A plant that moves parts between stations on one-way loops wants to stop pushing its trolleys by hand. It needs a low driverless tug that drives under a platform trolley, couples to it with nobody present and tows it to the next station. Each tug comes with one trolley, which people must still be able to push, with a grip 800 to 1,000 mm above the floor. Trolleys may stand either way round.

The plant runs the machines itself and pays for their repairs. Wearing parts should be standard goods, and one person must be able to push a dead tug out of the lane. The tug follows the magnetic tape (30 mm wide) and RFID tags already on the floor, a dry indoor concrete one with joints and sills.

The maker is a small sheet-metal and welding shop with a lathe and a mill. It has no budget for press tools or moulds.

| Need | Target or limit |
|---|---|
| Volume | 150 sets a year |
| Load on the trolley | 300 kg |
| Speed on straights, loaded | at least 40 m/min |
| Tightest tape bend | 1 m radius |
| Joints and sills | up to 8 mm |
| Running time | 6 h |
| Recharge from a mains socket | within 12 h |
| Load surface | takes an 800 x 600 mm half pallet, at most 450 mm high |
| Length of the coupled set | at most 1,250 mm |
| Width, castors in any position | at most 1,100 mm |
| Empty mass of the set | at most 175 kg |
| Heaviest item in routine service | 25 kg |
| Stop from full speed, loaded | within 0.6 m |
| Detection of people | over the set's full width, as ISO 3691-4 asks |
| Cost to make | about €6,000 a set |

The designer's answer:

**What 300 kg asks of the tyres**

I allow 155 kg for tug and trolley, so 455 kg moves. Rolling at a coefficient of 0.03 takes 134 N, and starting at 0.2 m/s², to which the drivers are set, takes 91 N more. That is 225 N, or 8.4 N m at each of two 150 mm wheels. A 200 W gearmotor with a 30:1 head gives 17 N m at 100 rpm, which is 47 m/min. Torque is easy. Grip is the hard part, because the load stands on the trolley's castors and the mass limit leaves little for ballast.

**One drive that turns itself**

Two wheels fixed in the body could steer by speed difference, but they would turn the whole set with a lever of only 131 mm. A single steered wheel needs a steering drive of its own, and would take all of one motor's 17 N m. I put the two wheels in a unit that swivels ±90° and steers by wheel difference. It pulls the nose round 652 mm ahead of the fixed rear wheels, five times the lever. A 1 m bend needs about 41° of swivel.

A second drive unit would let the tug reverse. The loops are one-way and the cost aim is tight, so there is one unit and no reverse.

The unit's widest point, the tape sensor's corner, sweeps a radius of 216 mm. That sets how far forward the swivel can lie. The tow pin follows 252 mm behind it, with the electrics round it and the battery at the tail.

**Keeping the tyres down over sills**

Mounted rigidly, the drive tyres would hang over a dip while the other wheels carried the nose. Vertical guide posts would have to slide under the braking force, about 380 N at the floor with a friction of 0.6. I use a welded swing arm on two M12 rod ends, 170 mm behind the axles, with 10 mm of travel each way. The wheels also rock ±4° on a 16 mm pin, so both tyres stay loaded.

Two springs of 5.6 N/mm are compressed 17.7 mm and give 99 N each. With the drive unit's estimated 40 kg, the tyres carry roughly 392 + 2 × 99 × 220/170 = 650 N. I count on 630 N, as part of the arm's weight hangs on the pivots. The swing plate is 19 mm thick for its weight, not its strength.

The arm has a price. Its pivot is 90 mm high, so each newton of pull takes 90/170 = 0.53 N off the tyres. They slip at about 285 N with a friction of 0.6, and at about 250 N with 0.5. Braking works the other way: at 0.6, skidding tyres press with 630/(1 - 0.6 × 0.53) = 920 N and hold back about 550 N.

**Motors that don't fit end to end**

Each gearmotor with its brake is 163 mm long, and only 222 mm lies between the tyres. So one motor lies ahead of the axles and one behind, each driving its wheel by a 06B chain on two 15-tooth sprockets. At the 32 N m peak the chain pulls 32/0.0229 = 1,400 N. A jack screw tensions it. Each 20 mm axle runs in a sealed 6204 and a 6004, in one turned housing. Bearings, chains, sprockets and drive wheels are catalogue goods, as the owner pays for repairs.

Treads cast onto hubs of the shop's own would have to go back to a wheel shop when worn. So each drive wheel is a catalogue one of 150 x 40 mm, with a steel core whose weight helps the grip, and the axle is long enough for its 40 mm hub. At the 32 N m peak the key presses on that hub with 3,200/(20 × 2.5) = 64 MPa.

**A pin that needs no exact stop**

A pin rising into a plain hole would need the tug to stop within a few millimetres. Here the raised pin drives into a 100 mm funnel, lifts a sloped pawl and is caught when the pawl drops behind it. There is a funnel and a pawl at each end, so the trolley couples either way round. Plastic-faced guides keep it square, about 5 mm from each side of the body.

Two polyurethane buffers hold the pin with 7 mm of play. I estimate 900 N when picking up at 0.15 m/s and 1,300 N in a skid stop, both to be tested. The buffers' middle lies 42 mm above the pin's bush, so the 25 mm pin sees 55 N m, or 36 MPa where it leaves the bush.

A spring lifts the pin with 41 to 66 N, and a worm gearmotor's crank pushes it down. With wiper drag that is 76 N × 22.5 mm = 1.7 N m, against 4 N m rated. The worm holds without current.

**A trolley that carries its own load**

The deck is a 3 mm tray on 38 mm square tubes. If all 3,000 N stood across its middle, each long tube would see 1,500 × 770/4 = 289 N m, or 106 MPa against a yield of 235 MPa, without counting the sheet. Each castor carries about 85 kg and is rated for 150 kg; the usual rule for uneven floors, which shares the load among only three castors, asks for 113 kg.

**Sheet, plate and bar**

At 150 sets a year without tooling money, nearly everything is laser-cut S235 or DC01, bent and welded: 3 mm for the frame, 1.5 to 1.9 mm for the covers, 8 mm for the drive housing. The shape has to allow for this. Bends share a few radii, and the rocking pin's holes are reamed after welding. Housings, axles, yoke and spindle are turned from C45. The tape sensor's arm is aluminium, which leaves the tape's field alone.

**Energy and stopping**

A 25.6 V, 80 Ah LiFePO4 battery holds 2,048 Wh. Using 80% of it at an average of 250 W gives 6.5 h. This pack weighs 22 kg; at the same density one of 100 Ah would weigh 27.5 kg and pass the 25 kg lifting limit. The on-board 8 A charger takes mains through an IEC inlet.

Stop buttons and the range sensors' 0.6 m zone call a controlled stop at 0.85 m/s². The bumper applies the brakes at once. A two-channel safety controller removes motor torque and drops two contactors in series.

**Cables through the swivel**

Two motor cables and the sensor cable rise through the hollow spindle, gripped in the yoke below. About 0.6 m of each then hangs in a free loop, so the twist spreads along it.

**Building and mending it**

The frame is welded and coated first. The drive unit, built on the bench, goes in from below. Electrics plate and pin unit follow from above, then the front shell, battery and covers. The battery slides out at the tail after four door screws and two strap screws. One M8 bolt holds each drive wheel. The wheel is drawn off with the drive unit swivelled 90°, as it must move 39 mm to clear its axle, and straight ahead the swing arm leaves only 37 mm.

For a dead tug, about 13 turns of a knob on the tail draw the swing arm up and lift the braked tyres 10 mm. That takes roughly 142 N m over a 0.14 m lever, or 1,000 N in an M10 rod. The tug then rolls on its small front castors.

**Check against the brief**

- Load, 300 kg: met by deck and castors. The pull, 225 N against 250 N of grip at a friction of 0.5, is to be tested. A start at 0.3 m/s² would need 270 N and slip there.
- Speed: met in marked lanes, 47 m/min at the motors' full speed. Missed on straights that people share, where 0.3 m/s is 18 m/min; the scanner must lift that limit.
- 1 m bend: met for steering. Floor tags hold the tug to 0.3 m/s there.
- Tape and tags: not shown. The sensor hangs 28 mm and the reader 30 mm above the floor; their ranges must be checked on the plant's own tape and tags.
- Sills, 8 mm: missed from rest. The drive tyres follow with 10 mm of travel each way, but two loaded trolley castors standing against the step need 1,670 × 0.56 = 935 N, far above the grip. Crossing it in motion is to be tested. Would the plant lay ramps of 1 in 40 there? At 320 mm long, a ramp holds only one pair of the trolley's castors at a time, so the set would need at most 134 + (4,460 - 1,670)/40 = 204 N, against 250 N of grip at a friction of 0.5. At the drivers' 0.2 m/s² a start on the slope would need 204 + 91 = 295 N and slip, so a floor tag ahead of each ramp must bring it down to 0.05 m/s², for 204 + 23 = 227 N; that start is to be tested.
- Pushing a dead tug: about 134 N on the flat, even with its loaded trolley still coupled; to be tested. At a bare sill the trolley's castors need the same 935 N, too much for one person, so this too hangs on the ramps.
- Trolley either way round: met. Turned round, it sits 228 mm further back on the tug.
- Standard wearing parts: partly missed. Bearings, chains, sprockets, drive wheels and castors are catalogue goods, but the tow pin and guide liners are made to drawing. Would the plant accept pin and liners cut from stock bar and strip?
- Running time: 6.5 h calculated; the average draw is to be tested.
- Recharge: 80 Ah / 8 A = 10 h; the slower last part is to be tested.
- Load surface: met, 854 x 607 mm clear, 390 mm high, rim at 410 mm. Two hitch bolt heads stand 4.4 mm proud, so a 6 mm foam mat with holes for them comes with each trolley; on it, loads stand 396 mm high.
- Grip height: met, 890 mm. Pushing the loaded trolley by hand takes about 340 × 9.81 × 0.03 = 100 N on the flat; at sills this too hangs on the ramps.
- Length: met, 1,085 mm from bumper to knob.
- Width: met, 971 mm with the castors swung out.
- Mass: estimated at 135 to 155 kg, to be weighed.
- Heaviest service item: met, the 22 kg battery.
- Stop: 0.79²/(2 × 0.85) = 0.37 m, plus 0.08 m for delays; to be tested.
- Detection of people: missed. The 400 mm bumper and two range sensors don't cover the 894 mm deck, and the bumper's depth is doubtful even at docking speed: with 0.1 s of delay and a skid at 1.5 m/s², the tug runs on 15 + 8 = 23 mm, and the 26 mm of rubber can't be squeezed flat. Its usable squeeze must be measured, and a deeper bumper drawn if that is less. Full speed is for marked lanes; elsewhere tags hold the tug to 0.3 m/s. A safety laser scanner in the nose must take over from the range sensors, with a stop field, muted only for docking, that is wider than 971 mm and longer than the 0.45 m stop. It will eat well into the €6,000. Its place has to be worked out: low down the drive unit swivels to 31 mm behind the front shell, higher up the panel's fittings fill the nose, and outside the shell it would take knocks before the bumper.
- Cost: not costed, so the €6,000 stays open until parts and hours, scanner included, are priced before release. The single drive unit, the absence of a steering motor and the tool-free sheet work serve it.

I have yet to put the scanner and the deck's foam mat into the model that follows. I won't release the design without both, nor without the plant's yes to the ramps and to pin and liners.

design.py (build123d, millimetres) builds the pieces and their assembly, and ends with product, the parts list, where each made piece names the folder of its shop programs. Part 1 of 5:

FILE: design.py
"""Under-ride tugging AGV with its platform trolley. It drives toward -y; the origin lies on the floor under the deck's middle."""

import math

from build123d import *


# Sheet and plate, in stock gauges
SHIM_T = 0.91
SKIN_T = 1.52
LID_T = 1.9
FRAME_T = 3.04
PLATE_T = 4.76
ALU_T = 6.35
HEAVY_T = 7.94
BEAM_T = 9.53
PAD_T = 12.7
SWING_T = 19.05
FRAME_R = 3.2  # inside bend radii
PLATE_R = 5
SKIN_R = 1.6

# Metric threads: pitch and clearance hole
PITCH = {3: 0.5, 4: 0.7, 5: 0.8, 6: 1, 8: 1.25, 10: 1.5, 12: 1.75}
CLEAR = {3: 3.4, 4: 4.5, 5: 5.5, 6: 6.6, 8: 9, 10: 11, 12: 13}
CLINCH_HOLE, STANDOFF_HOLE, SINK_D = {4: 5.4, 5: 6.4, 6: 8.7}, 7.1, 9  # for pressed-in nuts and standoffs; countersink for M4
EDGE_THREAD, BLIND_M6 = 10, 13  # depths of blind threads: M4 in a plate's edge, and M6
FLANGE_NUT = (10, 4.6)  # M4: flange and height; it spans the wide hole that clears a weld stud's foot

# Body
BODY_W = 480
NOSE_Y = -389
TAIL_Y = 615
SKIRT_Z = 52
TOP_Z = 277
NOSE_R = 70
TAIL_R = 40
SLOPE = 30
PANEL_L = 140
SIN, COS = math.sin(math.radians(SLOPE)), math.cos(math.radians(SLOPE))
BROW_Z = TOP_Z - PANEL_L * SIN
LID_Y = NOSE_Y + PANEL_L * COS
FRAME_X = BODY_W / 2 - SKIN_T - SHIM_T  # outer face of the side frames; the front shell slides over them with play, which shims take up
INNER_X = FRAME_X - FRAME_T
FRAME_Y, FRAME_L = 157.5, 825  # middle and length of the side frames
SIDE_COVER_L = 735
SEAM = 0.8
END_SCREW_Y = 389.5  # screws of front shell and rear cover, from the frame's middle
SIDE_SCREW_Y = (-345, -80, 80, 345)
COVER_SCREW_Z = (92, 215)  # below the trolley's guides
SHIM_W, SHIM_RIM = 36, 12
LID_SCREWS = [(s * 224, y) for s in (-1, 1) for y in (-280, 0, 280)]
VENT_L, VENT_W, VENT_PITCH, VENTS, VENT_Z = 100, 4, 12, 6, 145
DOORWAY = [(160, SKIRT_Z - 10), (160, 165), (132, 193), (132, 232)]  # (x, z) of one side; it narrows between stop button and lift knob
DOOR = [(184, SKIRT_Z), (184, 182), (140, 226), (140, 244)]
DOOR_SCREWS = [(s * 173, z) for s in (-1, 1) for z in (75, 170)]
TAIL_CONTROL_X, TAIL_CONTROL_Z = 166, 240  # the drive lift's knob on the left, the second stop button on the right

# Upright face: (x, z)
GRILLE_D, GRILLE_PITCH, GRILLE_Z = 5, (12.5, 13), 90
GRILLE = [(i * GRILLE_PITCH[0], GRILLE_Z + k * GRILLE_PITCH[1]) for i in range(-4, 5) for k in range(7) if k < 3 or abs(i) > 1]
RANGE_SENSORS = [(-59, 184), (59, 184)]
HEAD_LAMPS = [(-123, 186), (123, 186)]
RAIL_L, RAIL_H, RAIL_DEEP = 396, 28, 13
BUMPER_L, BUMPER_H, BUMPER_DEEP, BUMPER_Z = 400, 38, 26, 59
BUMPER_STUD_X, BUMPER_STUD_Z, BUMPER_LEAD_X = 120, SKIRT_Z + RAIL_H / 2, -150
BUMPER_STUD_L, BUMPER_NUT_HOLE = 10, 14  # the nuts bear on the rail, and are reached through the shell
SPEAKER_Z, SPEAKER_LUG_X = 129, 63
JUNCTION_X, JUNCTION_Z, JUNCTION_LUG_X = 120, 118, 39
JUNCTION_BOX = (66, 40, 20)
FACE_STUDS = [(s * SPEAKER_LUG_X, SPEAKER_Z) for s in (-1, 1)] + [(s * JUNCTION_X + t * JUNCTION_LUG_X, JUNCTION_Z) for s in (-1, 1) for t in (-1, 1)]
SHELL_EARTHS, RAIL_EARTH_X = [(160, 170), (142, 158)], (150, 180)  # one earth core a stud, two on the shell and two on the front cross rail
EARTH_COLLAR, EARTH_STUD_L, EARTH_LUG, EARTH_LUG_HOLE = (12, 2), 12, (10, 20, 2), 5.3  # the lug lies on the stud's bare collar

# Sloped panel: (across, up the slope from its front edge)
FACE_PLATE_W, FACE_PLATE_H, FACE_PLATE_V = 316, 124, 72
WINDOW_W, WINDOW_H = 296, 94
FACE_SCREWS = [(s * 139, FACE_PLATE_V + t * 55) for s in (-1, 1) for t in (-1, 1)]
SCREEN_AT, SCREEN_W, SCREEN_H, SCREEN_RISE = (21, 70), 135, 98, 4
GLASS_W, GLASS_H = 96, 58  # 4.3 inch
SCREEN_RIM, SCREEN_STEP = 6, 0.8
SCREEN_CASE = (110, 78, 28)
SCREEN_STUDS = [(s * 62, t * 35) for s in (-1, 1) for t in (-1, 1)]
AMBER_AT, GREEN_AT = (SCREEN_AT[0] - 91, 80), (SCREEN_AT[0] + 91, 80)
SMALL_BUTTONS = [(AMBER_AT[0], 44), (GREEN_AT[0], 44)]
STOP_AT, SWITCH_AT = (-120, 51), (-120, 101)
METER_AT, METER_W, METER_H = (-197, 101), 54, 44
METER_CASE_D, METER_STUDS = 32, [(-21, -14), (21, -14)]
SOCKET_AT, SOCKET_CUT, SOCKET_SCREW_X = (196, 94), (27.5, 20), 20  # IEC 60320 C14 cut-out
FUSE_AT = (185, 46)
CONTROL_HOLE = 22.3  # IEC 60947-5-1

# Tow pin and hitch
PIN_Y, PIN_D, PIN_STROKE = 112, 25, 45
WIPER_HOLE = 32
HITCH_Z, HITCH_W, HITCH_L, HITCH_Y = 294, 184, 268, PIN_Y + 2  # it has a funnel and a pawl at each end
POCKET_W, POCKET_L, MOUTH_W = 30, 102, 100
HANGER_W, HANGER_Y, HANGER_TAPER = 176, (-64, HITCH_Y + HITCH_L / 2), 38
PAWL_REACH, PAWL_Z, PAWL_SLOPE, PAWL_W = 120, 341, 30, 100  # its hinge, from the pocket's middle and above the floor; its slope at rest
TONGUE_W, TONGUE_L = 27, 20
PAWL_NOSE_AT, PAWL_NOSE_W, PAWL_NOSE_Z = 71, 50, (296, 326)  # its back face, from the hinge
PAWL_BUFFER_D, PAWL_BUFFER_L, PAWL_BUFFER_EDGE, PAWL_BUFFER_Z = 25, 25, 5, 312  # the two buffers leave the pin 7 of play
PAWL_L = (PAWL_NOSE_AT - HEAVY_T / 2 * math.sin(math.radians(PAWL_SLOPE))) / math.cos(math.radians(PAWL_SLOPE))
SLEEVE_D, SLEEVE_WALL, SLEEVE_L = 15.875, 2.1, HANGER_W - 2 * FRAME_T - 1.5
PAWL_ROD_D, PAWL_ROD_L, PAWL_ROD_HOLE = 11.112, HANGER_W + 16, 11.4
ROLL_PIN_D, ROLL_PIN_L, ROLL_PIN_X = 3, 20, HANGER_W / 2 + 2
HITCH_BOLTS = [(-69, 28), (69, -46)]
HITCH_ACCESS_D = 22  # for the socket
SPARE_HOLE, SPARE_D = (-69, -46), 6

# Trolley
DECK_L, DECK_W, DECK_Z = 894, 620, 390
RIM_H, LIP_H = 20, 19
UNDER_Z = DECK_Z - FRAME_T
PAWL_TIP = Vector(PAWL_NOSE_AT + HEAVY_T + PAWL_BUFFER_L - PAWL_BUFFER_EDGE, PAWL_Z - PAWL_BUFFER_Z - PAWL_BUFFER_D / 2 + PAWL_BUFFER_EDGE)  # middle of the buffer's upper edge, from the hinge
PAWL_LIFT = round(math.degrees(math.atan2(PAWL_TIP.Y, PAWL_TIP.X) + math.asin((UNDER_Z - FRAME_T - PAWL_BUFFER_EDGE - PAWL_Z) / PAWL_TIP.length)), 1)  # there it meets the hanger's back
TUBE, TUBE_WALL, TUBE_R = 38.1, 1.6, 3.2
LEG_X, LEG_Y, RAIL_Y = 385, 212, 270
JOIST_X = 115
LONG_TUBE_L = 887
LEGS = [(s * LEG_X, t * LEG_Y) for s in (-1, 1) for t in (-1, 1)]
BRACKET_W, BRACKET_Z, GUSSET_W, GUSSET_Z = 50, 228, 48, (257, 305)
GUIDE_X, GUIDE_STRAIGHT, GUIDE_FLARE, GUIDE_ANGLE, GUIDE_Z = 250, 200, 145, 35, 228
GUIDE_R, LINER_T, LINER_H = 7, 6, 46
LINER_SCREW_Y, LINER_SCREW_FLARE = 70, 125  # on the straight, and along each flare
HANDLE_D, HANDLE_WALL, HANDLE_R = 25.4, 2.4, 40
HANDLE_X, HANDLE_SPAN, HANDLE_H = -426, 2 * RAIL_Y, 500
HANDLE_FOOT, HANDLE_HOLE = FRAME_T + TUBE + 4, 25.8  # its legs go through deck and long tubes, and are welded above and below
HANDLE_PLUG_HEAD, HANDLE_PLUG_L = 4, 12

# Trolley castors, each on one M12 stem
CASTOR_D, CASTOR_W, CASTOR_H, CASTOR_TRAIL, CASTOR_HUB, CASTOR_T = 125, 37, 162, 38, 44, 3
CASTOR_RACE, CASTOR_RACE_H, CASTOR_AXLE, STEM_L = 64, 11, 10, 25
CASTOR_FLATS, CASTOR_NECK, CASTOR_CROWN_R, CASTOR_LIP = 19, 11, 25, 12  # the hexagon is as high as a spanner is thick
PAD_D = 64
LEG_L = UNDER_Z - TUBE - CASTOR_H - PAD_T

# Frame
TOP_FLANGE, BOTTOM_FLANGE = 26, 16
SIDE_WINDOWS, SIDE_WINDOW, SIDE_WINDOW_Z = (-225, 0, 225), (130, 84), 146
FLOOR_Z = SKIRT_Z + FRAME_T + FRAME_R  # underside of pan and tray
FLOOR_TOP = FLOOR_Z + FRAME_T
PAN_Y, PAN_BACK_Z = (62, 275), 138
RAIL_Z = 257  # top of the bulkhead's flange and of the cross rails
RAIL_LEG = 28
CROSS_RAIL_Y = (PIN_Y + 47, 520, -250)
LOOM_HOLES = [(-205, 218), (205, 218)]  # (x, z) in the bulkhead
LOOP_HOLES = [(-125, 230), (125, 230)]
GLAND_D, GLAND_HOLE, GLAND_BORE, GLAND_FLATS, GLAND_H, GLAND_THREAD = 25, 25.3, 19, 32, 12, 10
TRAY_W, TRAY_END_Y = 266, 603
SHELF_Y = 455
BEAM_Z, BEAM_GAP, BEAM_CORNER_R, BEAM_END_Y = 70, 1, 64.5, -212  # the nose beam lies behind the bumper's rail, on the front castors
BEAM_CLEAR_R, BEAM_NOTCH = 226, (14, 30)  # room for the drive unit to swivel, and for the bumper's lead
CLIP_BORE, CLIP_WALL, CLIP_W, CLIP_REACH, CLIP_HOLE = 15, 1.4, 12, 15.5, 5.6
CLIP_RISE = CLIP_BORE / 2 + CLIP_WALL
LOOM_CLIP_Y = (-160, -40)
RAIL_HOLE, RAIL_BUSH = 14, (10.5, 17, 2)  # snap bush: bore, head and its height

# Front castors, behind the bumper. They keep the body level, and carry the nose while the drive unit is lifted
FRONT_CASTOR_X, FRONT_CASTOR_Y, FRONT_D, FRONT_W, FRONT_TRAIL, FRONT_HUB = 196, -332, 50, 18, 20, 20
FRONT_PLATE, FRONT_HOLES, FRONT_T, FRONT_RACE, FRONT_CROWN_Z, FRONT_AXLE = 50, 38, 2.5, 34, -8, 6
FRONT_BOLTS = [(s * FRONT_HOLES / 2, t * FRONT_HOLES / 2) for s in (-1, 1) for t in (-1, 1)]

# Rear wheels
REAR_Y, REAR_TRACK, REAR_D, REAR_W, REAR_H, REAR_HUB = 512, 358, 100, 32, 125, 40
REAR_PLATE, REAR_HOLES, REAR_T, REAR_AXLE, REAR_RIM = (100, 85), (80, 60), 2.5, 10, 74
REAR_BOLTS = [(s * REAR_HOLES[0] / 2, t * REAR_HOLES[1] / 2) for s in (-1, 1) for t in (-1, 1)]

# Drive unit, its axle parts measured along x from the vehicle's middle
SWIVEL_Y = -140
WHEEL_D, WHEEL_W, TRACK, RIM_D = 150, 40, 262, 120
AXLE_Z = WHEEL_D / 2
AXLE_D, AXLE_X, AXLE_HEAD, AXLE_THREAD = 20, (16, 150), (26, 6), 17
SIDE_PLATE_X, SIDE_PLATE_Y, SIDE_PLATE_H = 60, 152, 100
CROSS_PLATE_Y, CROSS_PLATE_Z = 42, (30, 142)
BARREL_D, HUB_FLANGE_D, HUB_FLANGE_T, HUB_PCD, HUB_END_X = 58, 84, 6, 71, 80
HUB_FLANGE_X = SIDE_PLATE_X + HEAVY_T
HUB_SCREWS = [(s * HUB_PCD / 8 ** 0.5, t * HUB_PCD / 8 ** 0.5) for s in (-1, 1) for t in (-1, 1)]
BEARING_6204, BEARING_6004 = (20, 47, 14, 28.6), (20, 42, 12, 27)  # bore, outside, width, inner ring
FIXED_BEARING_X, K6 = 60, 0.01  # K6: what a bearing seat has over its nominal diameter
HUB_GROOVE = (49.5, 1.85)  # DIN 472 47 x 1.75
SPACER_D, SPROCKET_X = 26, 86
CHAIN_PITCH, ROLLER_D, TEETH, TOOTH_W, SPROCKET_L, SPROCKET_HUB = 9.525, 6.35, 15, 5.3, 25, 34  # ISO 606 06B-1
PITCH_R = CHAIN_PITCH / 2 / math.sin(math.pi / TEETH)
CHAIN_CENTRES = 100
WHEEL_HUB_X, WHEEL_HUB_L, WHEEL_RECESS, WHEEL_WASHER_D = SPROCKET_X + SPROCKET_L, WHEEL_W, (50, 100, 8), 34  # WHEEL_RECESS: inside, outside and depth, on both faces
KEY, KEY_L, KEY_X, KEY_SEAT = 6, 45, 111.5, 3.5  # DIN 6885 A
MOTOR_FRAME, MOTOR_BOLT_PITCH, MOTOR_PILOT, MOTOR_SHAFT_D, MOTOR_SHAFT_L = 90, 73.5, 40, 15, 50
GEARHEAD_L, MOTOR_L, BRAKE_L, MOTOR_LEAD_AT = 62, 68, 33, -100
MOTOR_BOLTS = [(s * MOTOR_BOLT_PITCH / 2, t * MOTOR_BOLT_PITCH / 2) for s in (-1, 1) for t in (-1, 1)]
BRAKE_D, LEVER_AT, LEVER_X, LEVER_L, LEVER_SWING = 76, -148, 22, 70, 12  # the brake's own hand lever frees a wheel for service, and springs back
TENSION_SLOT, JACK_X, JACK_L = 4, -47, 20
TAPE_SENSOR, TAPE_Y, TAPE_Z, TAPE_SCREW_X, TAPE_LEAD_X = (150, 26, 20), -190, 48, 45, 20  # TAPE_Z: its top
EDGE_SCREW_Z = (64, 86)
GUARD_X, GUARD_SCREW_Y = 98, (0, CHAIN_CENTRES)  # inner face of the chain guard
GUARD_GAP, GUARD_TAB_W, OIL_HOLE = 9, 20, 6  # the gap admits a spanner to the motor's bolts, but no finger
SIDE_PLATE_BACK = CROSS_PLATE_Y + HEAVY_T + 2

# Rocking pin and swivel
ROCK_Z, ROCK_D, ROCK_HEAD_D, ROCK_RANGE = 124, 16, 22, 4
ROCK_GROOVE = (15.2, 1.1)  # DIN 471 16 x 1
ROCK_SHIM, ROCK_PLAY = 2, 0.4  # the shim rings are picked from 0.5 to 3.5 thick, to suit the housing as welded
BUSH_D, BUSH_L, BUSH_FLANGE_D, BUSH_FLANGE_T, BUSH_PRESS = 22, 16, 28, 3, 0.04
CROSS_HEAD_W, CROSS_HEAD_L = 80, 2 * (CROSS_PLATE_Y - BUSH_FLANGE_T - ROCK_SHIM) - ROCK_PLAY
CROSS_HEAD_Z = ROCK_Z + (AXLE_Z + BARREL_D / 2 - ROCK_Z) / math.cos(math.radians(ROCK_RANGE)) + CROSS_HEAD_W / 2 * math.tan(math.radians(ROCK_RANGE))  # its lower edges stop the rocking
CHANNEL_W, CHANNEL_Z = 36, CROSS_PLATE_Z[1]  # the cables' way into the hollow swivel
YOKE_Z, YOKE_H, YOKE_D, YOKE_BORE = 172, 19, 146, 44
YOKE_TOP = YOKE_Z + YOKE_H
YOKE_PILOT, YOKE_RECESS, YOKE_COLLAR = (56, 3), (91, 8), (130, 8)  # diameter, height
YOKE_SCREWS = [(s * 29, t * 26) for s in (-1, 1) for t in (-1, 1)]
SLEW_BORE, SLEW_D, SLEW_H, SLEW_TRACK_D, SLEW_ROLLER = 55, 120, 15, 85, 6  # crossed roller bearing
SLEW_INNER_PCD, SLEW_OUTER_PCD, SLEW_HOLES, SLEW_SINK = 65, 105, 8, (9.5, 5.4)
SPINDLE_Z, SPINDLE_FLANGE, SPINDLE_BORE = YOKE_TOP + SLEW_H, (76, 6), 39
SPINDLE_PILOT_L, SPINDLE_NECK = 5, (47.6, 21)
SWIVEL_LINER_BORE, SWIVEL_LINER_L, SWIVEL_LINER_FLANGE = 35, 26, (47, 2)
GROMMET_PLUG, GROMMET_FLANGE = (YOKE_BORE + 0.6, 5), (52, 7)  # it grips the cables in the yoke's bore
MOTOR_LANES, TAPE_LANE, MOTOR_CABLE_D, TAPE_CABLE_D = [(7, 9), (-7, -1)], (1, -11), 9, 5  # where the cables pass it
ENCODER_H, ENCODER_HEAD, ENCODER_GAP, ENCODER_SCREW_X = 10, (35, 25, 20), 1, 12
ENCODER_Y = YOKE_D / 2 + ENCODER_GAP + ENCODER_HEAD[1] / 2
STOP_PIN_Z, STOP_PIN_D, STOP_PIN_L, STOP_PIN_SEAT = YOKE_Z + YOKE_H / 2, 12, 70, 20
STOP_PIN_HOLE, STOP_PIN_DRILL = 11.98, 11.8
BUFFER_X, BUFFER_D, BUFFER_H, LUG_W = 100, 20, 15, 30

# Swing arm: it leads from two rod ends in the bulkhead to the swivel, and the nose rests on it by two springs
PIVOT_Y, PIVOT_Z, SWING_RANGE = 30, 90, 3.4
PIVOT_HOLE, PIVOT_WASHER, PIVOT_ACCESS_D = 15, (37, 3), 28  # the wide holes let the rod ends line up with the arm as welded
ROD_END_EYE, ROD_END_BALL, ROD_END_L, ROD_END_THREAD = (32, 12), (22.23, 16), 54, 33  # ISO 12240-4 K, M12
SWING_X, SWING_Y, SWING_Z = 188, (-162, -40), SPINDLE_Z + SPINDLE_FLANGE[1]  # the plate: half width, front and back, underside
SWING_NOSE = (125, -190)  # half width and front of its wider middle
SWING_TOP = SWING_Z + SWING_T
PIVOT_X = SWING_X + HEAVY_T + ROD_END_BALL[1] / 2
CHEEK_Z, CHEEK_EYE, CHEEK_WINDOW = (108, 239), 18, (84, 64)
SPRING_X, SPRING_Y, SPRING_D, SPRING_WIRE, SPRING_COILS, SPRING_FREE = 204, -190, 32, 3.2, 8, 94  # they load the tyres with 630 N, and leave the rest to the castors
FOOT_L, FOOT_SLOT = 55, (19, 21)
POST_D, POST_L, POST_HEAD = 16, 100, (24, 11)
GUIDE_BORE, GUIDE_FLANGE_T, SPRING_GUIDE_R = 16.5, 2, SPRING_D / 2 - SPRING_WIRE - 0.5
SWING_COS, SWING_TAN = math.cos(math.radians(SWING_RANGE)), math.tan(math.radians(SWING_RANGE))
DROOP_STOP_Z = PIVOT_Z + (CHEEK_Z[0] - HEAVY_T - PIVOT_Z) / SWING_COS - (PIVOT_Y - SPRING_Y + POST_HEAD[0] / 2) * SWING_TAN  # the post's head
BUMP_STOP_Z = PIVOT_Z + (CHEEK_Z[0] - PIVOT_Z) / SWING_COS + (PIVOT_Y - SPRING_Y + SPRING_GUIDE_R) * SWING_TAN  # the spring guide's end
SPRING_TOP = DROOP_STOP_Z + POST_L  # underside of the spring brackets
SPRING_L = SPRING_TOP - GUIDE_FLANGE_T - CHEEK_Z[0]
SPRING_BRACKET_W = 56

# Drive lift: a threaded rod from the tail, whose collar draws a lug on the swing arm back, and so raises the tyres off the floor
RAISE_D, RAISE_ROD_L, RAISE_ROD_Y = 10, 710, -69  # RAISE_ROD_Y: its front end
RAISE_COLLAR, RAISE_COLLAR_Y = (21.8, 10), -51  # in use it stands clear of the lug over the whole swing
RAISE_LUG_W, RAISE_LUG_Z, RAISE_SLOT, RAISE_NOTCH = 47, (212, 259), (12, 22), (26, 42)
WELD_NUT, JAM_NUT_H, FLAG_D, FLAG_SWITCH_DROP, SWITCH_GAP = (17, 8), 5, 60, 24, 2
FLAG_Y = PAN_Y[0] + FRAME_T + WELD_NUT[1] + JAM_NUT_H
KNOB_D, KNOB_H, KNOB_HUB, KNOB_THREAD = 50, 34, (18, 17), 18  # DIN 6336
RAISE_STROKE = PIVOT_Y + (SWING_Y[1] - PIVOT_Y) / SWING_COS + (TAIL_CONTROL_Z - RAISE_COLLAR[0] / 2 - PIVOT_Z) * SWING_TAN - RAISE_COLLAR_Y

# Pin unit, measured from the pin's axis
PIN_TOP, PIN_CHAMFER = TOP_Z + 4 + PIN_STROKE, 2  # lowered, it still fills its wiper
PIN_FRAME_X, PIN_FRAME_W, PIN_FRAME_Z = (-85, 50), 88, 128  # inner faces of the legs, their width and lower edge
PIN_TONGUE = (-60, 34, 74)  # from x, to x, reach along y
PIN_FRAME_SCREWS = [(x, s * 64) for x in (-46, 20) for s in (-1, 1)]
PIN_BUSH, PIN_BUSH_FLANGE = (40, 59), (62, 8)  # plain bush in the sizes of an LMF25
PIN_BUSH_SCREWS = [(s * 18, t * 18) for s in (-1, 1) for t in (-1, 1)]
LIFT_Z = 209  # top of the lifting plate, pin raised
PIN_NECK_D, PIN_NECK_L, PIN_GROOVE = 22, 9, (21, 1.3)  # DIN 471 22 x 1.2
PIN_GROOVE_PLAY = 0.2  # room for a lifting plate that is rolled thick
PIN_GROOVE_Z = PIN_NECK_L - PLATE_T - PIN_GROOVE_PLAY
PIN_SHANK_D, PIN_BORE, PIN_BORE_L = PIN_D - 0.03, 16.5, 65  # the shank before its chrome
LIFT_PLATE_X, LIFT_PLATE_W, LIFT_PLATE_HOLE, TAB_W = (-70, 35), 70, 22.1, 12
THROW = PIN_STROKE / 2
BEARING_626, ROLLER_SPACER = (6, 19, 6, 10.2), 6
CRANK_Z = LIFT_Z + BEARING_626[1] / 2 - THROW
CRANK_X, CRANK_T, CRANK_HUB_R, CRANK_EYE_R, CRANK_SHAFT_D = 37, 12, 13, 8, 8
WORM_SCREWS = [(y, CRANK_Z + z) for y in (-15, 15) for z in (-35, 13)]
WORM_BOX, WORM_BOX_AT, WORM_MOTOR = (68, 48, 38), -12, (38, 57)
SWITCH_HOLE = 12.5
PIN_SENSORS = [(29, LIFT_Z - PLATE_T / 2), (29, LIFT_Z - PLATE_T / 2 - PIN_STROKE)]
SEAT_Z, SEAT_H = 114, 35
SEAT_SCREWS = [(-30, 139), (30, 139)]
ROD_D, ROD_L = 11.1, 98
PIN_SPRING_D, PIN_SPRING_WIRE, PIN_SPRING_COILS, PIN_SPRING_FREE = 15, 1.6, 50, 222
PIN_SPRING_L = LIFT_Z - PIN_NECK_L + PIN_BORE_L - SEAT_Z - FRAME_T

# Battery and electrics
BATTERY, BATTERY_GRIP, GRIP_BAR_D = (258, 315, 164), (120, 66, 40), 16
PLUG_X, PLUG_Z, PLUG_NOSE, PLUG_SCREW_X, PLUG_FLANGE_T, PLUG_FLOAT = 50, 118, (36, 16), 29, 5.5, 1
PLUG_POLES, POLE_D, POLE_Z = [(-9, 0), (9, 0)], 8, (-38, 20)
PLUG_BACK, PLUG_WAY_D = (44, 22, 36), 6  # its crimp contacts end deep inside, each on one cable
BATTERY_PINS, BATTERY_PIN_D, BATTERY_PIN_L, BATTERY_PIN_STUD = [(-105, PLUG_Z), (105, PLUG_Z)], 12, 30, 12  # they locate the battery before its plug meets it
STRAP_X, STRAP_H, STRAP_PAD = 146, 30, (240, 18)  # its pad is squeezed 5, and presses the battery against the pan
PLATE_X, PLATE_Y, PLATE_NOTCH, PLATE_CORNER = 204, (76, 266), (96, 162), (196, 88)
PLATE_Z = FLOOR_Z + 12
PLATE_TOP = PLATE_Z + ALU_T
PLATE_SCREWS = [(-112, 84), (112, 84), (-121, 256), (114, 256)]
DRIVER, DRIVER_AT = (72, 100, 34), [(162, 138), (-162, 138)]
SAFETY_RELAY, SAFETY_RELAY_AT = (66, 48, 80), (-161, 230)
CONTACTOR, CONTACTOR_AT, CONTACTOR_POST = (38, 40, 62), [(143, 234), (187, 234)], (10, 6)  # the main terminals' reach and height
RESISTOR, RESISTOR_AT = (16, 40, 16), (111, 125)
FUSE, FUSE_BOX_AT, FUSE_ROW = (66, 36, 22), (76, 184), 9  # the fuses' row lies ahead of its middle, the minus bus behind
CONVERTER, CONVERTER_AT = (70, 44, 26), (76, 228)
CHARGER, CHARGER_AT, CHARGER_THREAD = (49, 130, 96), (203, -285), 10
CHARGER_SCREWS = [(4, -12), (4, 28)]
LUG, LUG_T = 12, 3  # mounting lugs of the bought units
BOARD, BOARD_T, BOARD_CORNER_R, BOARD_AT, BOARD_RISE = (136, 84), 1.6, 3, (-44, 214), 10
BOARD_HOLES = [(s * (BOARD[0] / 2 - 5), t * (BOARD[1] / 2 - 5)) for s in (-1, 1) for t in (-1, 1)] + [(-2, -25), (-2, 25)]
BOARD_TOP = PLATE_TOP + BOARD_RISE + BOARD_T
BOARD_PLUGS = {"right loom": (-44, -35), "pin up": (-23, -35), "pin down": (-9, -35), "steering": (5, -35), "tag reader": (20, -35), "pin motor": (34, -35), "tape": (48, -35),
               "safety": (-49, 35), "right driver": (-32, 35), "left driver": (-15, 35), "left loom": (10, 35), "supply": (50, 35)}
READER, READER_PAD_T, READER_SCREW_X, READER_LEAD = (100, 80, 22), 6, 40, (16, 28)

LOW = (Align.CENTER, Align.CENTER, Align.MIN)
HIGH = (Align.CENTER, Align.CENTER, Align.MAX)
UP, DOWN, FORE, AFT, LEFT, RIGHT = (0, 0, 1), (0, 0, -1), (0, -1, 0), (0, 1, 0), (1, 0, 0), (-1, 0, 0)


def bent_section(points, t, r):
    """Section of a bent sheet: the points run along one face, the metal lies to their left, r is the inside radius."""
    near = [Vector(p) for p in points]
    ways = [(b - a).normalized() for a, b in zip(near, near[1:])]
    normals = [Vector(-w.Y, w.X) for w in ways]
    far = [p + (a + b) * (t / (1 + a.dot(b))) for p, a, b in zip(near, normals[:1] + normals, normals + normals[-1:])]
    with BuildSketch() as section:
        Polygon(*near, *far[::-1], align=None)
        for p, q, a, b in zip(near[1:], far[1:], ways, ways[1:]):
            inner, outer = (q, p) if a.cross(b).Z > 0 else (p, q)
            fillet(section.vertices().sort_by_distance(inner)[0], r)
            fillet(section.vertices().sort_by_distance(outer)[0], r + t)
    return section.sketch


def turned(profile):
    """A piece turned about z from its half section, given as (radius, z)."""
    with BuildPart() as piece:
        with BuildSketch(Plane.XZ):
            Polygon(*profile, align=None)
        revolve(axis=Axis.Z)
    return piece.part


def tube_profile(bore, outside, length, edge=0.3):
    a, b = bore / 2, outside / 2
    return [(a + edge, 0), (b - edge, 0), (b, edge), (b, length - edge), (b - edge, length), (a + edge, length), (a, length - edge), (a, edge)]


def circles(points, d):
    with BuildSketch() as sketch:
        with Locations(*points):
            Circle(d / 2)
    return sketch.sketch


def mirrored(side):
    """An outline from the corners of its +x side."""
    return [*side, *[(-x, y) for x, y in side[::-1]]]


def hole_circle(d, count, start=0):
    return [(d / 2 * math.cos(a), d / 2 * math.sin(a)) for a in (math.radians(start + 360 * i / count) for i in range(count))]


def blind_thread(d, deep):
    """The room of a blind tapped hole, down from z = 0: the thread, and three pitches of tap drill under it."""
    core, floor = tap_drill(d) / 2, deep + 3 * PITCH[d]
    return turned([(0, 0), (d / 2, 0), (d / 2, -deep), (core, -deep), (core, -floor), (0, -floor - 0.6 * core)])


def tap_drill(d, pitch=None):
    return round(d - (pitch or PITCH[d]) + 0.01, 1)


def facing(point, way):
    """The place at a point whose z axis points that way."""
    return Location(Plane(point, z_dir=way))


# Standard fasteners: a screw's origin is the face that bears on the work, its shank points to -z


def socket_screw(head, d, length, key, top):
    tip = min(0.6, 0.12 * d)
    with BuildPart() as screw:
        add(turned([(0, -length), (d / 2 - tip, -length), (d / 2, tip - length), *head, (0, top)]))
        with BuildSketch(Plane.XY.offset(top)):
            RegularPolygon(key / 2, 6, major_radius=False)
        extrude(amount=-0.42 * d, mode=Mode.SUBTRACT)
    return screw.part


def cap_screw(d, length):
    r, key = {3: (2.75, 2.5), 4: (3.5, 3), 5: (4.25, 4), 6: (5, 5), 8: (6.5, 6)}[d]
    return socket_screw([(d / 2, 0), (r, 0), (r, 0.9 * d), (0.9 * r, d)], d, length, key, d)


def button_screw(d, length):
    r, key = {4: (3.8, 2.5), 5: (4.75, 3), 6: (5.25, 4), 8: (7, 5)}[d]
    k = 0.55 * d
    return socket_screw([(d / 2, 0), (r, 0), (r, 0.15 * k), (0.9 * r, 0.4 * k), (0.62 * key, k)], d, length, key, k)


def sunk_screw(d, length):
    return socket_screw([(d / 2, -0.62 * d), (1.12 * d, 0)], d, length, {3: 2, 4: 2.5}[d], 0)


def hexagon(flats, height, bore=0):
    with BuildPart() as piece:
        with BuildSketch():
            RegularPolygon(flats / 2, 6, major_radius=False)
            if bore:
                Circle(bore / 2, mode=Mode.SUBTRACT)
        extrude(amount=height)
    return piece.part


def hex_bolt(d, length):
    with BuildPart() as bolt:
        add(hexagon(*{6: (10, 4), 8: (13, 5.3), 12: (18, 7.5)}[d]))
        add(turned([(0, -length), (d / 2 - 0.6, -length), (d / 2, 0.6 - length), (d / 2, 0), (0, 0)]))
    return bolt.part


def flange_bolt(length):
    with BuildPart() as bolt:  # M8
        add(hexagon(13, 8.1))
        add(turned([(0, -length), (3.4, -length), (4, 0.6 - length), (4, 0), (8.95, 0), (8.95, 1.2), (6, 2.6), (0, 2.6)]))
    return bolt.part


def nut(d):
    return hexagon(*{3: (5.5, 2.4), 4: (7, 3.2)}[d], d)


def flange_nut():
    r = FLANGE_NUT[0] / 2
    with BuildPart() as piece:  # M4
        add(hexagon(7, FLANGE_NUT[1], 4))
        add(turned([(2, 0), (r, 0), (r, 0.8), (3.3, 1.5), (2, 1.5)]))
    return piece.part


def thin_nut(d):
    return hexagon(*{6: (10, 3), 10: (16, JAM_NUT_H), 12: (18, 6)}[d], d)


def lock_nut(d):
    flats, steel, tall = {5: (8, 4.7, 6.2), 6: (10, 5.2, 7), 8: (13, 6.8, 9.2)}[d]
    with BuildPart() as piece:
        add(hexagon(flats, steel, d))
        add(turned([(d / 2, steel), (0.47 * flats, steel), (0.4 * flats, tall), (d / 2, tall)]))
    return piece.part


def clinch_nut(d):
    (r, high), shank = {4: (3.95, 2), 5: (4.35, 2), 6: (5.5, 4)}[d], CLINCH_HOLE[d] / 2
    return turned([(d / 2, -0.9), (shank, -0.9), (shank, 0), (r, 0), (r, high), (d / 2, high)])


def ring(bore, outside, height):
    return turned([(bore / 2, 0), (outside / 2, 0), (outside / 2, height), (bore / 2, height)])


def ring_nut(d, outside, height):
    with BuildPart() as piece:
        with BuildSketch():
            Circle(outside / 2)
            with PolarLocations(outside / 2, 8):
                Circle(1, mode=Mode.SUBTRACT)
            Circle(d / 2, mode=Mode.SUBTRACT)
        extrude(amount=height)
    return piece.part


# ---------------------------------------------------------------- covers

WING_L = FRAME_Y - SIDE_COVER_L / 2 - SEAM - NOSE_Y
TAIL_L = TAIL_Y - FRAME_Y - SIDE_COVER_L / 2 - SEAM


def make_front_shell():
    """Origin on the floor under the nose. The top edge follows the slope round the corners."""
    half, flat, rise = BODY_W / 2, BODY_W / 2 - NOSE_R, SIN / COS
    with BuildPart() as shell:
        extrude(Plane.XY.offset(SKIRT_Z) * bent_section([(-half, WING_L), (-half, 0), (half, 0), (half, WING_L)], SKIN_T, NOSE_R - SKIN_T), TOP_Z - SKIRT_Z)
        with Locations((0, 0, BROW_Z)):
            Box(2 * flat, 20, 100, align=LOW, mode=Mode.SUBTRACT)
        for side in (-1, 1):
            cuts = []
            for turn in map(math.radians, range(0, 91, 10)):
                way, z = Vector(side * math.sin(turn), -math.cos(turn)), BROW_Z + rise * NOSE_R * (1 - math.cos(turn))
                cuts.append(Wire.make_polygon([Vector(side * flat, NOSE_R, h) + way * (NOSE_R + r) for r, h in ((-5, z), (5, z), (5, z + 100), (-5, z + 100))]))
            add(Solid.make_loft(cuts), mode=Mode.SUBTRACT)
        with BuildSketch(Plane.YZ):
            Polygon((NOSE_R, BROW_Z + rise * NOSE_R), (PANEL_L * COS, TOP_Z), (NOSE_R, TOP_Z), align=None)
            with Locations(*[(FRAME_Y - END_SCREW_Y - NOSE_Y, z) for z in COVER_SCREW_Z]):
                Circle(CLEAR[5] / 2)
        extrude(amount=BODY_W, both=True, mode=Mode.SUBTRACT)
        with BuildSketch(Plane.XZ):
            add(circles(GRILLE, GRILLE_D))
            add(circles(RANGE_SENSORS, 18.3))
            add(circles(HEAD_LAMPS, 16.3))
            add(circles([(s * BUMPER_STUD_X, BUMPER_STUD_Z) for s in (-1, 1)], BUMPER_NUT_HOLE))
            add(circles([(BUMPER_LEAD_X, BUMPER_STUD_Z)], 7))
        extrude(amount=-SKIN_T, mode=Mode.SUBTRACT)
    return shell.part


def make_shell_shim():
    """Flat, with x along the vehicle and y the height above the floor; its slots slide over the front shell's screws."""
    low, high = COVER_SCREW_Z
    with BuildPart() as shim:
        with BuildSketch():
            with Locations((0, (low + high) / 2)):
                RectangleRounded(SHIM_W, high - low + 2 * SHIM_RIM, 3)
            with Locations((-SHIM_W / 2, low), (-SHIM_W / 2, high)):
                SlotCenterToCenter(SHIM_W, CLEAR[6], mode=Mode.SUBTRACT)
        extrude(amount=SHIM_T)
    return shim.part


def make_sloped_panel():
    with BuildPart() as panel:
        with BuildSketch():
            with Locations(*[(s * (BODY_W / 2 - NOSE_R), NOSE_R / COS) for s in (-1, 1)]):
                Ellipse(NOSE_R, NOSE_R / COS)
            Rectangle(BODY_W - 2 * NOSE_R, PANEL_L, align=(Align.CENTER, Align.MIN))
            with Locations((0, NOSE_R / COS)):
                Rectangle(BODY_W, PANEL_L, align=(Align.CENTER, Align.MIN))
            Rectangle(2 * BODY_W, PANEL_L, align=(Align.CENTER, Align.MIN), mode=Mode.INTERSECT)
            with Locations((0, FACE_PLATE_V)):
                RectangleRounded(WINDOW_W, WINDOW_H, 4, mode=Mode.SUBTRACT)
            add(circles(FACE_SCREWS, CLINCH_HOLE[4]), mode=Mode.SUBTRACT)
            with Locations(METER_AT):
                Circle(METER_CASE_D / 2 + 0.3, mode=Mode.SUBTRACT)
                with Locations(*METER_STUDS):
                    Circle(CLEAR[3] / 2, mode=Mode.SUBTRACT)
            with Locations(SOCKET_AT):
                RectangleRounded(*SOCKET_CUT, 2, mode=Mode.SUBTRACT)
                with Locations((-SOCKET_SCREW_X, 0), (SOCKET_SCREW_X, 0)):
                    Circle(CLEAR[3] / 2, mode=Mode.SUBTRACT)
            add(circles([FUSE_AT], 16.3), mode=Mode.SUBTRACT)
        extrude(amount=SKIN_T)
    return panel.part


def make_face_plate():
    with BuildPart() as plate:
        with BuildSketch():
            with Locations((0, FACE_PLATE_V)):
                RectangleRounded(FACE_PLATE_W, FACE_PLATE_H, 3)
            add(circles(FACE_SCREWS, CLEAR[4]), mode=Mode.SUBTRACT)
            add(circles([STOP_AT, SWITCH_AT, AMBER_AT, GREEN_AT], CONTROL_HOLE), mode=Mode.SUBTRACT)
            add(circles(SMALL_BUTTONS, 7.3), mode=Mode.SUBTRACT)
            with Locations(SCREEN_AT):
                RectangleRounded(SCREEN_CASE[0] + 1, SCREEN_CASE[1] + 1, 2, mode=Mode.SUBTRACT)
                with Locations(*SCREEN_STUDS):
                    Circle(CLEAR[3] / 2 + 0.1, mode=Mode.SUBTRACT)
        extrude(amount=SKIN_T)
    return plate.part


def make_bumper_rail():
    """A channel; its open side lies on y = 0."""
    half = RAIL_H / 2
    with BuildPart() as rail:
        extrude(Plane.YZ * bent_section([(0, half), (-RAIL_DEEP, half), (-RAIL_DEEP, -half), (0, -half)], SKIN_T, SKIN_R), RAIL_L / 2, both=True)
        with BuildSketch(Plane.XZ):
            add(circles([(-BUMPER_STUD_X, 0), (BUMPER_STUD_X, 0)], CLEAR[5] + 0.3))
            add(circles([(BUMPER_LEAD_X, 0)], 7))
        extrude(amount=RAIL_DEEP, mode=Mode.SUBTRACT)
    return rail.part


def make_side_cover():
    """Flat, with x along the vehicle and y the height above the floor."""
    with BuildPart() as cover:
        with BuildSketch():
            with Locations((0, (SKIRT_Z + TOP_Z) / 2)):
                RectangleRounded(SIDE_COVER_L, TOP_Z - SKIRT_Z, 1.5)
            add(circles([(y, z) for y in SIDE_SCREW_Y for z in COVER_SCREW_Z], CLEAR[5]), mode=Mode.SUBTRACT)
            with Locations((0, VENT_Z)):
                with GridLocations(0, VENT_PITCH, 1, VENTS):
                    SlotOverall(VENT_L, VENT_W, mode=Mode.SUBTRACT)
        extrude(amount=SKIN_T)
    return cover.part


def make_rear_cover():
    """Origin on the floor under the tail."""
    half = FRAME_X + SKIN_T
    with BuildPart() as cover:
        extrude(Plane.XY.offset(SKIRT_Z) * bent_section([(half, -TAIL_L), (half, 0), (-half, 0), (-half, -TAIL_L)], SKIN_T, TAIL_R - SKIN_T), TOP_Z - SKIRT_Z)
        with BuildSketch(Plane.XZ):
            Polygon(*mirrored(DOORWAY), align=None)
            fillet(vertices(), 6)
            add(circles(DOOR_SCREWS, CLINCH_HOLE[5]))
            add(circles([(-TAIL_CONTROL_X, TAIL_CONTROL_Z)], CONTROL_HOLE))
            add(circles([(TAIL_CONTROL_X, TAIL_CONTROL_Z)], RAIL_HOLE))
        extrude(amount=SKIN_T, mode=Mode.SUBTRACT)
        extrude(Plane.YZ * circles([(FRAME_Y + END_SCREW_Y - TAIL_Y, z) for z in COVER_SCREW_Z], CLEAR[5]), BODY_W, both=True, mode=Mode.SUBTRACT)
    return cover.part


def make_battery_door():
    with BuildPart() as door:
        with BuildSketch():
            Polygon(*mirrored(DOOR), align=None)
            fillet(vertices(), 6)
            add(circles(DOOR_SCREWS, CLEAR[5] + 0.3), mode=Mode.SUBTRACT)
        extrude(amount=SKIN_T)
    return door.part


def make_lid():
    with BuildPart() as lid:
        with BuildSketch():
            with Locations((0, LID_Y + 0.3)):
                Rectangle(BODY_W, TAIL_Y - LID_Y - 0.3, align=(Align.CENTER, Align.MIN))
            fillet(vertices().group_by(Axis.Y)[-1], TAIL_R)
            add(circles([(x, FRAME_Y + y) for x, y in LID_SCREWS], CLEAR[6]), mode=Mode.SUBTRACT)
            add(circles([(0, PIN_Y)], WIPER_HOLE), mode=Mode.SUBTRACT)
        extrude(amount=LID_T)
    return lid.part


# ---------------------------------------------------------------- bought controls: each seats on z = 0, its body behind


def barrel(head_d, head_h, edge, d, length):
    with BuildPart() as fitting:
        Cylinder(head_d / 2, head_h, align=LOW)
        fillet(fitting.edges().sort_by(Axis.Z)[-1], edge)
        Cylinder(d / 2, length, align=HIGH)
    return fitting.part


def make_touch_screen():
    with BuildPart() as case:
        with BuildSketch():
            RectangleRounded(SCREEN_W, SCREEN_H, 2.5)
        extrude(amount=SCREEN_RISE)
        chamfer(case.edges().group_by(Axis.Z)[-1], 1)
        with Locations((0, 0, SCREEN_RISE)):
            Box(SCREEN_W - 2 * SCREEN_RIM, SCREEN_H - 2 * SCREEN_RIM, SCREEN_STEP, align=HIGH, mode=Mode.SUBTRACT)
            Box(GLASS_W, GLASS_H, 2, align=HIGH, mode=Mode.SUBTRACT)
        with BuildSketch():
            RectangleRounded(*SCREEN_CASE[:2], 2)
        extrude(amount=-SCREEN_CASE[2])
        extrude(circles(SCREEN_STUDS, 3), -8)
    return case.part


def make_screen_glass():
    with BuildPart() as glass:
        with Locations((0, 0, SCREEN_RISE - 2)):
            Box(GLASS_W, GLASS_H, 1.2, align=LOW)
    return glass.part


def make_battery_meter():
    with BuildPart() as case:
        with BuildSketch():
            RectangleRounded(METER_W, METER_H, 2)
        extrude(amount=3)
        Cylinder(METER_CASE_D / 2, 26, align=HIGH)
        extrude(circles(METER_STUDS, 3), -8)
    return case.part


def make_meter_hood():
    with BuildPart() as hood:
        with BuildSketch(Plane.XY.offset(3)):
            with BuildLine():
                Polyline((-25, 0), (-25, -20), (25, -20), (25, 0))
                ThreePointArc((25, 0), (0, 6), (-25, 0))
            make_face()
            with Locations((0, -12)):
                Rectangle(40, 16, mode=Mode.SUBTRACT)
        extrude(amount=3)
    return hood.part


def make_meter_window():
    with BuildPart() as window:
        with Locations((0, -12, 3)):
            Box(40, 16, 2, align=LOW)
    return window.part


def make_stop_button_body():
    with BuildPart() as body:
        add(barrel(29.5, 11, 1.2, 22, 13))
        with Locations((0, 0, 11)):
            Cylinder(9.15, 6, align=HIGH, mode=Mode.SUBTRACT)
    return body.part


def make_stop_button_head():
    with BuildPart() as head:
        with Locations((0, 0, 18)):
            Cylinder(20, 15, align=LOW)
        fillet(head.edges().sort_by(Axis.Z)[-1], 8)
        fillet(head.edges().sort_by(Axis.Z)[0], 1.5)
        with Locations((0, 0, 18)):
            Cylinder(9, 7.8, align=HIGH)
    return head.part


def contact_block():
    with BuildPart() as block:
        with Locations((0, 0, -13)):
            Box(29, 29, 6, align=HIGH)
        with Locations((-5, 0, -19), (5, 0, -19)):
            Box(9.7, 36, 26, align=HIGH)
    return block.part


def make_stop_button_contacts():
    return contact_block()


def make_main_switch_contacts():
    return contact_block()


def make_main_switch():
    with BuildPart() as bezel:
        with BuildSketch():
            RectangleRounded(50, 32, 13)
        extrude(amount=6)
        fillet(bezel.edges().group_by(Axis.Z)[-1], 1.5)
        with BuildSketch(Plane.XY.offset(6)):
            RectangleRounded(30, 19, 5)
        extrude(amount=-3, mode=Mode.SUBTRACT)
        Cylinder(11, 13, align=HIGH)
    return bezel.part


def make_main_switch_rocker():
    with BuildPart() as rocker:
        with BuildSketch(Plane.XY.offset(3)):
            RectangleRounded(29.6, 18.6, 4.8)
        extrude(amount=6)
        with Locations(Location((0, 0, 8), (0, -6, 0))):
            Box(40, 30, 6, align=LOW, mode=Mode.SUBTRACT)
    return rocker.part


def make_amber_lamp():
    return barrel(29, 10, 4, 22, 40)


def make_green_lamp():
    return make_amber_lamp()


def make_control_nut():
    return ring_nut(22, 29, 6)


def make_small_button():
    return barrel(10, 4, 1.5, 7, 20)


def make_small_button_nut():
    return hexagon(10, 2, 7)

def make_charging_socket():
    with BuildPart() as socket:
        with BuildSketch():
            Polygon((-27, 0), (-12, -16), (12, -16), (27, 0), (12, 16), (-12, 16), align=None)
            fillet(vertices(), 4)
        extrude(amount=3)
        with BuildSketch():
            RectangleRounded(SOCKET_CUT[0] - 0.5, SOCKET_CUT[1] - 0.5, 2)
        extrude(amount=-18)
        with BuildSketch(Plane.XY.offset(3)):
            Polygon((-12, -8), (12, -8), (12, 3), (7, 8), (-7, 8), (-12, 3), align=None)
            with Locations((-7, -2), (0, 2), (7, -2)):
                Rectangle(2, 4, mode=Mode.SUBTRACT)
        extrude(amount=-16, mode=Mode.SUBTRACT)
        with Locations((-SOCKET_SCREW_X, 0, 3), (SOCKET_SCREW_X, 0, 3)):
            CounterSinkHole(CLEAR[3] / 2, 3.36, 3, 90)
    return socket.part


def make_mains_fuse_holder():
    with BuildPart() as holder:
        add(barrel(24, 13, 2, 16, 32))
        with Locations((0, 0, 4)):
            with PolarLocations(12.4, 12):
                Cylinder(1.2, 10, align=LOW, mode=Mode.SUBTRACT)
        with Locations(Rot(0, 0, -25) * Pos(0, -13)):  # tab of the cap's keeper
            Box(6, 8, 3.5, align=LOW)
    return holder.part


def make_fitting_nut():
    return hexagon(20, 4, 16)


def make_range_sensor():
    return barrel(23, 5, 2, 18, 24)


def make_range_sensor_nut():
    return hexagon(22, 4, 18)


def make_head_lamp():
    with BuildPart() as lamp:
        add(barrel(22, 3, 2, 16, 20))
        with Locations((0, 0, 3)):
            Cylinder(6, 1, align=HIGH, mode=Mode.SUBTRACT)
    return lamp.part


def make_bumper():
    """A safety edge: hollow rubber on a steel foot with two studs. Its back lies on y = 0."""
    with BuildPart() as edge:
        with BuildSketch(Plane.YZ):
            Rectangle(BUMPER_DEEP, BUMPER_H, align=(Align.MAX, Align.CENTER))
            fillet(vertices().group_by(Axis.X)[0], 12)
        extrude(amount=BUMPER_L / 2, both=True)
        fillet([e for e in edge.edges() if abs(e.center().X) > BUMPER_L / 2 - 1 and e.center().Y < -1], 3)
        extrude(Plane.XZ * circles([(s * BUMPER_STUD_X, BUMPER_STUD_Z - BUMPER_Z) for s in (-1, 1)], 5), -BUMPER_STUD_L)
        extrude(Plane.XZ * circles([(BUMPER_LEAD_X, BUMPER_STUD_Z - BUMPER_Z)], 6.6), -(RAIL_DEEP + 5))  # cable bush
    return edge.part


# ---------------------------------------------------------------- trolley


def make_deck():
    """A tray with three rims up and the front edge down; its underside lies on z = 0."""
    corner = FRAME_R + FRAME_T
    x, y, top = DECK_L / 2, DECK_W / 2, FRAME_T + RIM_H
    with BuildPart() as deck:
        extrude(Plane.XZ * bent_section([(-x, top), (-x, 0), (x, 0), (x, top)], FRAME_T, FRAME_R), y - corner - 0.5, both=True)
        extrude(Plane.YZ * bent_section([(FRAME_T - y, FRAME_T - LIP_H), (FRAME_T - y, 0), (y, 0), (y, top)], FRAME_T, FRAME_R), x - corner - 0.5, both=True)
        extrude(circles(HITCH_BOLTS, CLEAR[8]), FRAME_T, mode=Mode.SUBTRACT)
        extrude(circles([SPARE_HOLE], SPARE_D), FRAME_T, mode=Mode.SUBTRACT)
        extrude(circles([(HANDLE_X, -RAIL_Y), (HANDLE_X, RAIL_Y)], HANDLE_HOLE), FRAME_T, mode=Mode.SUBTRACT)
    return deck.part


SIDE_TUBE_L = 2 * RAIL_Y - TUBE


def square_tube(length):
    with BuildPart() as tube:
        with BuildSketch():
            RectangleRounded(TUBE, TUBE, TUBE_R)
            RectangleRounded(TUBE - 2 * TUBE_WALL, TUBE - 2 * TUBE_WALL, TUBE_R - TUBE_WALL, mode=Mode.SUBTRACT)
        extrude(amount=length / 2, both=True)
    return tube.part


def make_deck_long_tube():
    with BuildPart() as tube:
        add(square_tube(LONG_TUBE_L))
        with Locations(facing((0, 0, HANDLE_X), LEFT)):
            Cylinder(HANDLE_HOLE / 2, TUBE, mode=Mode.SUBTRACT)
    return tube.part


def make_deck_short_tube():
    return square_tube(SIDE_TUBE_L)


def make_tube_cap():
    with BuildPart() as cap:
        with BuildSketch():
            RectangleRounded(TUBE - TUBE_WALL, TUBE - TUBE_WALL, TUBE_R)  # leaves a step for the weld
        extrude(amount=FRAME_T)
    return cap.part


def make_leg():
    return square_tube(LEG_L)


def make_leg_bracket():
    """Flat: x from the leg's middle toward the vehicle, y the height above the floor."""
    half, inner, tube_z = BRACKET_W / 2, BRACKET_W / 2 + GUSSET_W, UNDER_Z - TUBE - 0.5
    with BuildPart() as bracket:
        with BuildSketch():
            Polygon((-half, tube_z), (-half, BRACKET_Z + 8), (8 - half, BRACKET_Z), (half - 8, BRACKET_Z), (half, BRACKET_Z + 8), (half, GUSSET_Z[0]),
                    (inner, GUSSET_Z[1]), (inner, UNDER_Z), (TUBE / 2 + 0.5, UNDER_Z), (TUBE / 2 + 0.5, tube_z), align=None)
        extrude(amount=FRAME_T)
    return bracket.part


def guide_line():
    """The guide's face toward the vehicle: straight on x = 0, and both ends flare outward."""
    out, on = GUIDE_FLARE * math.sin(math.radians(GUIDE_ANGLE)), GUIDE_FLARE * math.cos(math.radians(GUIDE_ANGLE))
    y = GUIDE_STRAIGHT / 2
    return [(out, y + on), (0, y), (0, -y), (out, -y - on)]


def liner_screws():
    """On the liner's face, z toward the vehicle."""
    face = facing((-LINER_T, 0, LINER_H / 2), RIGHT)
    return [place * face for s in (-1, 1) for place in (Pos(0, s * LINER_SCREW_Y), Location((0, s * GUIDE_STRAIGHT / 2, 0), (0, 0, -s * GUIDE_ANGLE)) * Pos(0, s * LINER_SCREW_FLARE))]


def make_side_guide():
    with BuildPart() as guide:
        extrude(bent_section(guide_line(), FRAME_T, GUIDE_R), UNDER_Z - GUIDE_Z)
        with Locations(*liner_screws()):
            Hole(2, LINER_T + FRAME_T + 1)  # tapped M4
    return guide.part


def make_guide_liner():
    """A plastic wear strip; it is all of the trolley that touches the vehicle's side."""
    with BuildPart() as liner:
        extrude(bent_section(guide_line()[::-1], LINER_T, GUIDE_R + FRAME_T), LINER_H, dir=UP)
        with Locations(*liner_screws()):
            CounterSinkHole(CLEAR[4] / 2, SINK_D / 2, LINER_T + 1, 90)
    return liner.part


def make_castor_pad():
    with BuildPart() as pad:
        with BuildSketch():
            Circle(PAD_D / 2)
            Circle(6, mode=Mode.SUBTRACT)  # tapped M12
        extrude(amount=PAD_T)
    return pad.part


def make_handle():
    y = HANDLE_SPAN / 2
    with BuildPart() as handle:
        with BuildLine(Plane.YZ) as path:
            FilletPolyline((-y, -HANDLE_FOOT), (-y, HANDLE_H), (y, HANDLE_H), (y, -HANDLE_FOOT), radius=HANDLE_R)
        with BuildSketch(Plane((0, -y, -HANDLE_FOOT))):
            Circle(HANDLE_D / 2)
            Circle(HANDLE_D / 2 - HANDLE_WALL, mode=Mode.SUBTRACT)
        sweep(path=path.wire())
    return handle.part


def make_handle_plug():
    """Its head seats on z = 0; its ribbed body grips in the tube."""
    r, ribs = HANDLE_D / 2, HANDLE_D / 2 - HANDLE_WALL + 0.04  # its oversize ribs as they lie bent in the tube
    return turned([(0, 0), (ribs - 3, 0), (ribs - 3, -HANDLE_PLUG_L), (ribs, -HANDLE_PLUG_L), (ribs, 0), (r, 0), (r, HANDLE_PLUG_HEAD - 1), (r - 1, HANDLE_PLUG_HEAD), (0, HANDLE_PLUG_HEAD)])


def make_hitch_hanger():
    """A channel with its back on z = 0, under the deck; its legs taper toward the front."""
    x, deep = HANGER_W / 2, UNDER_Z - HITCH_Z - HEAVY_T
    with BuildPart() as hanger:
        extrude(Plane.XZ.offset(-HANGER_Y[1]) * bent_section([(x, -deep), (x, 0), (-x, 0), (-x, -deep)], FRAME_T, FRAME_R), HANGER_Y[1] - HANGER_Y[0])
        with BuildSketch(Plane.YZ):
            Polygon((HANGER_Y[0], -24), (HANGER_Y[0], -deep), (HANGER_Y[0] + HANGER_TAPER, -deep), align=None)
        extrude(amount=HANGER_W, both=True, mode=Mode.SUBTRACT)
        extrude(circles(HITCH_BOLTS, CLEAR[8]), -FRAME_T, mode=Mode.SUBTRACT)
        extrude(Plane.YZ * circles([(HITCH_Y + s * PAWL_REACH, PAWL_Z - UNDER_Z) for s in (-1, 1)], PAWL_ROD_HOLE), HANGER_W, both=True, mode=Mode.SUBTRACT)
    return hanger.part


def make_hitch_plate():
    """One side of both funnels and of the pocket between them, whose middle is the origin."""
    x, y = HITCH_BOLTS[0]
    with BuildPart() as plate:
        with BuildSketch():
            end = [(POCKET_W / 2, POCKET_L / 2), (MOUTH_W / 2, HITCH_L / 2), (HITCH_W / 2, HITCH_L / 2)]
            Polygon(*[(u, -v) for u, v in end], *end[::-1], align=None)
            fillet(vertices(), 4)
            add(circles([(-x, s * (HITCH_Y - y)) for s in (-1, 1)], HITCH_ACCESS_D), mode=Mode.SUBTRACT)
        extrude(amount=HEAVY_T)
    return plate.part


def make_hitch_pawl():
    """Origin on its hinge. It is the ramp by which the pin lifts it on the way in; its wide root spreads the load along the sleeve."""
    with BuildPart() as pawl:
        with BuildSketch():
            Polygon(*mirrored([(TONGUE_W / 2, -PAWL_L), (TONGUE_W / 2, TONGUE_L - PAWL_L), (PAWL_W / 2, -SLEEVE_D), (PAWL_W / 2, -SLEEVE_D / 2)]), align=None)
        extrude(amount=HEAVY_T / 2, both=True)
    return pawl.part


def make_pawl_nose():
    """It stands upright on the pawl's end, and holds the buffer; y is the height above the floor. Its shoulders lie on the hitch plates."""
    (low, top), shoulder = PAWL_NOSE_Z, HITCH_Z + HEAVY_T
    with BuildPart() as nose:
        with BuildSketch():
            Polygon(*mirrored([(TONGUE_W / 2, low), (TONGUE_W / 2, shoulder), (PAWL_NOSE_W / 2, shoulder), (PAWL_NOSE_W / 2, PAWL_BUFFER_Z), (TONGUE_W / 2, top)]), align=None)
            add(circles([(0, PAWL_BUFFER_Z)], 6), mode=Mode.SUBTRACT)  # tapped M6
        extrude(amount=HEAVY_T)
    return nose.part


def make_pawl_buffer():
    """It is all that the pin pulls or holds back by: 175 N/mm."""
    return barrel(PAWL_BUFFER_D, PAWL_BUFFER_L, PAWL_BUFFER_EDGE, 6, 10)


def make_pawl_sleeve():
    with BuildPart() as sleeve:
        with BuildSketch():
            Circle(SLEEVE_D / 2)
            Circle(SLEEVE_D / 2 - SLEEVE_WALL, mode=Mode.SUBTRACT)
        extrude(amount=SLEEVE_L / 2, both=True)
    return sleeve.part


def make_pawl_rod():
    with BuildPart() as rod:
        Cylinder(PAWL_ROD_D / 2, PAWL_ROD_L)
        with Locations(*[facing((0, 0, s * ROLL_PIN_X), LEFT) for s in (-1, 1)]):
            Cylinder(ROLL_PIN_D / 2, 2 * PAWL_ROD_D, mode=Mode.SUBTRACT)
    return rod.part


def make_roll_pin():
    return circlip(ROLL_PIN_D - 1.2, ROLL_PIN_D + 0.04, ROLL_PIN_L)


CASTOR_TOP = 1 - CASTOR_NECK - CASTOR_RACE_H  # the fork's crown
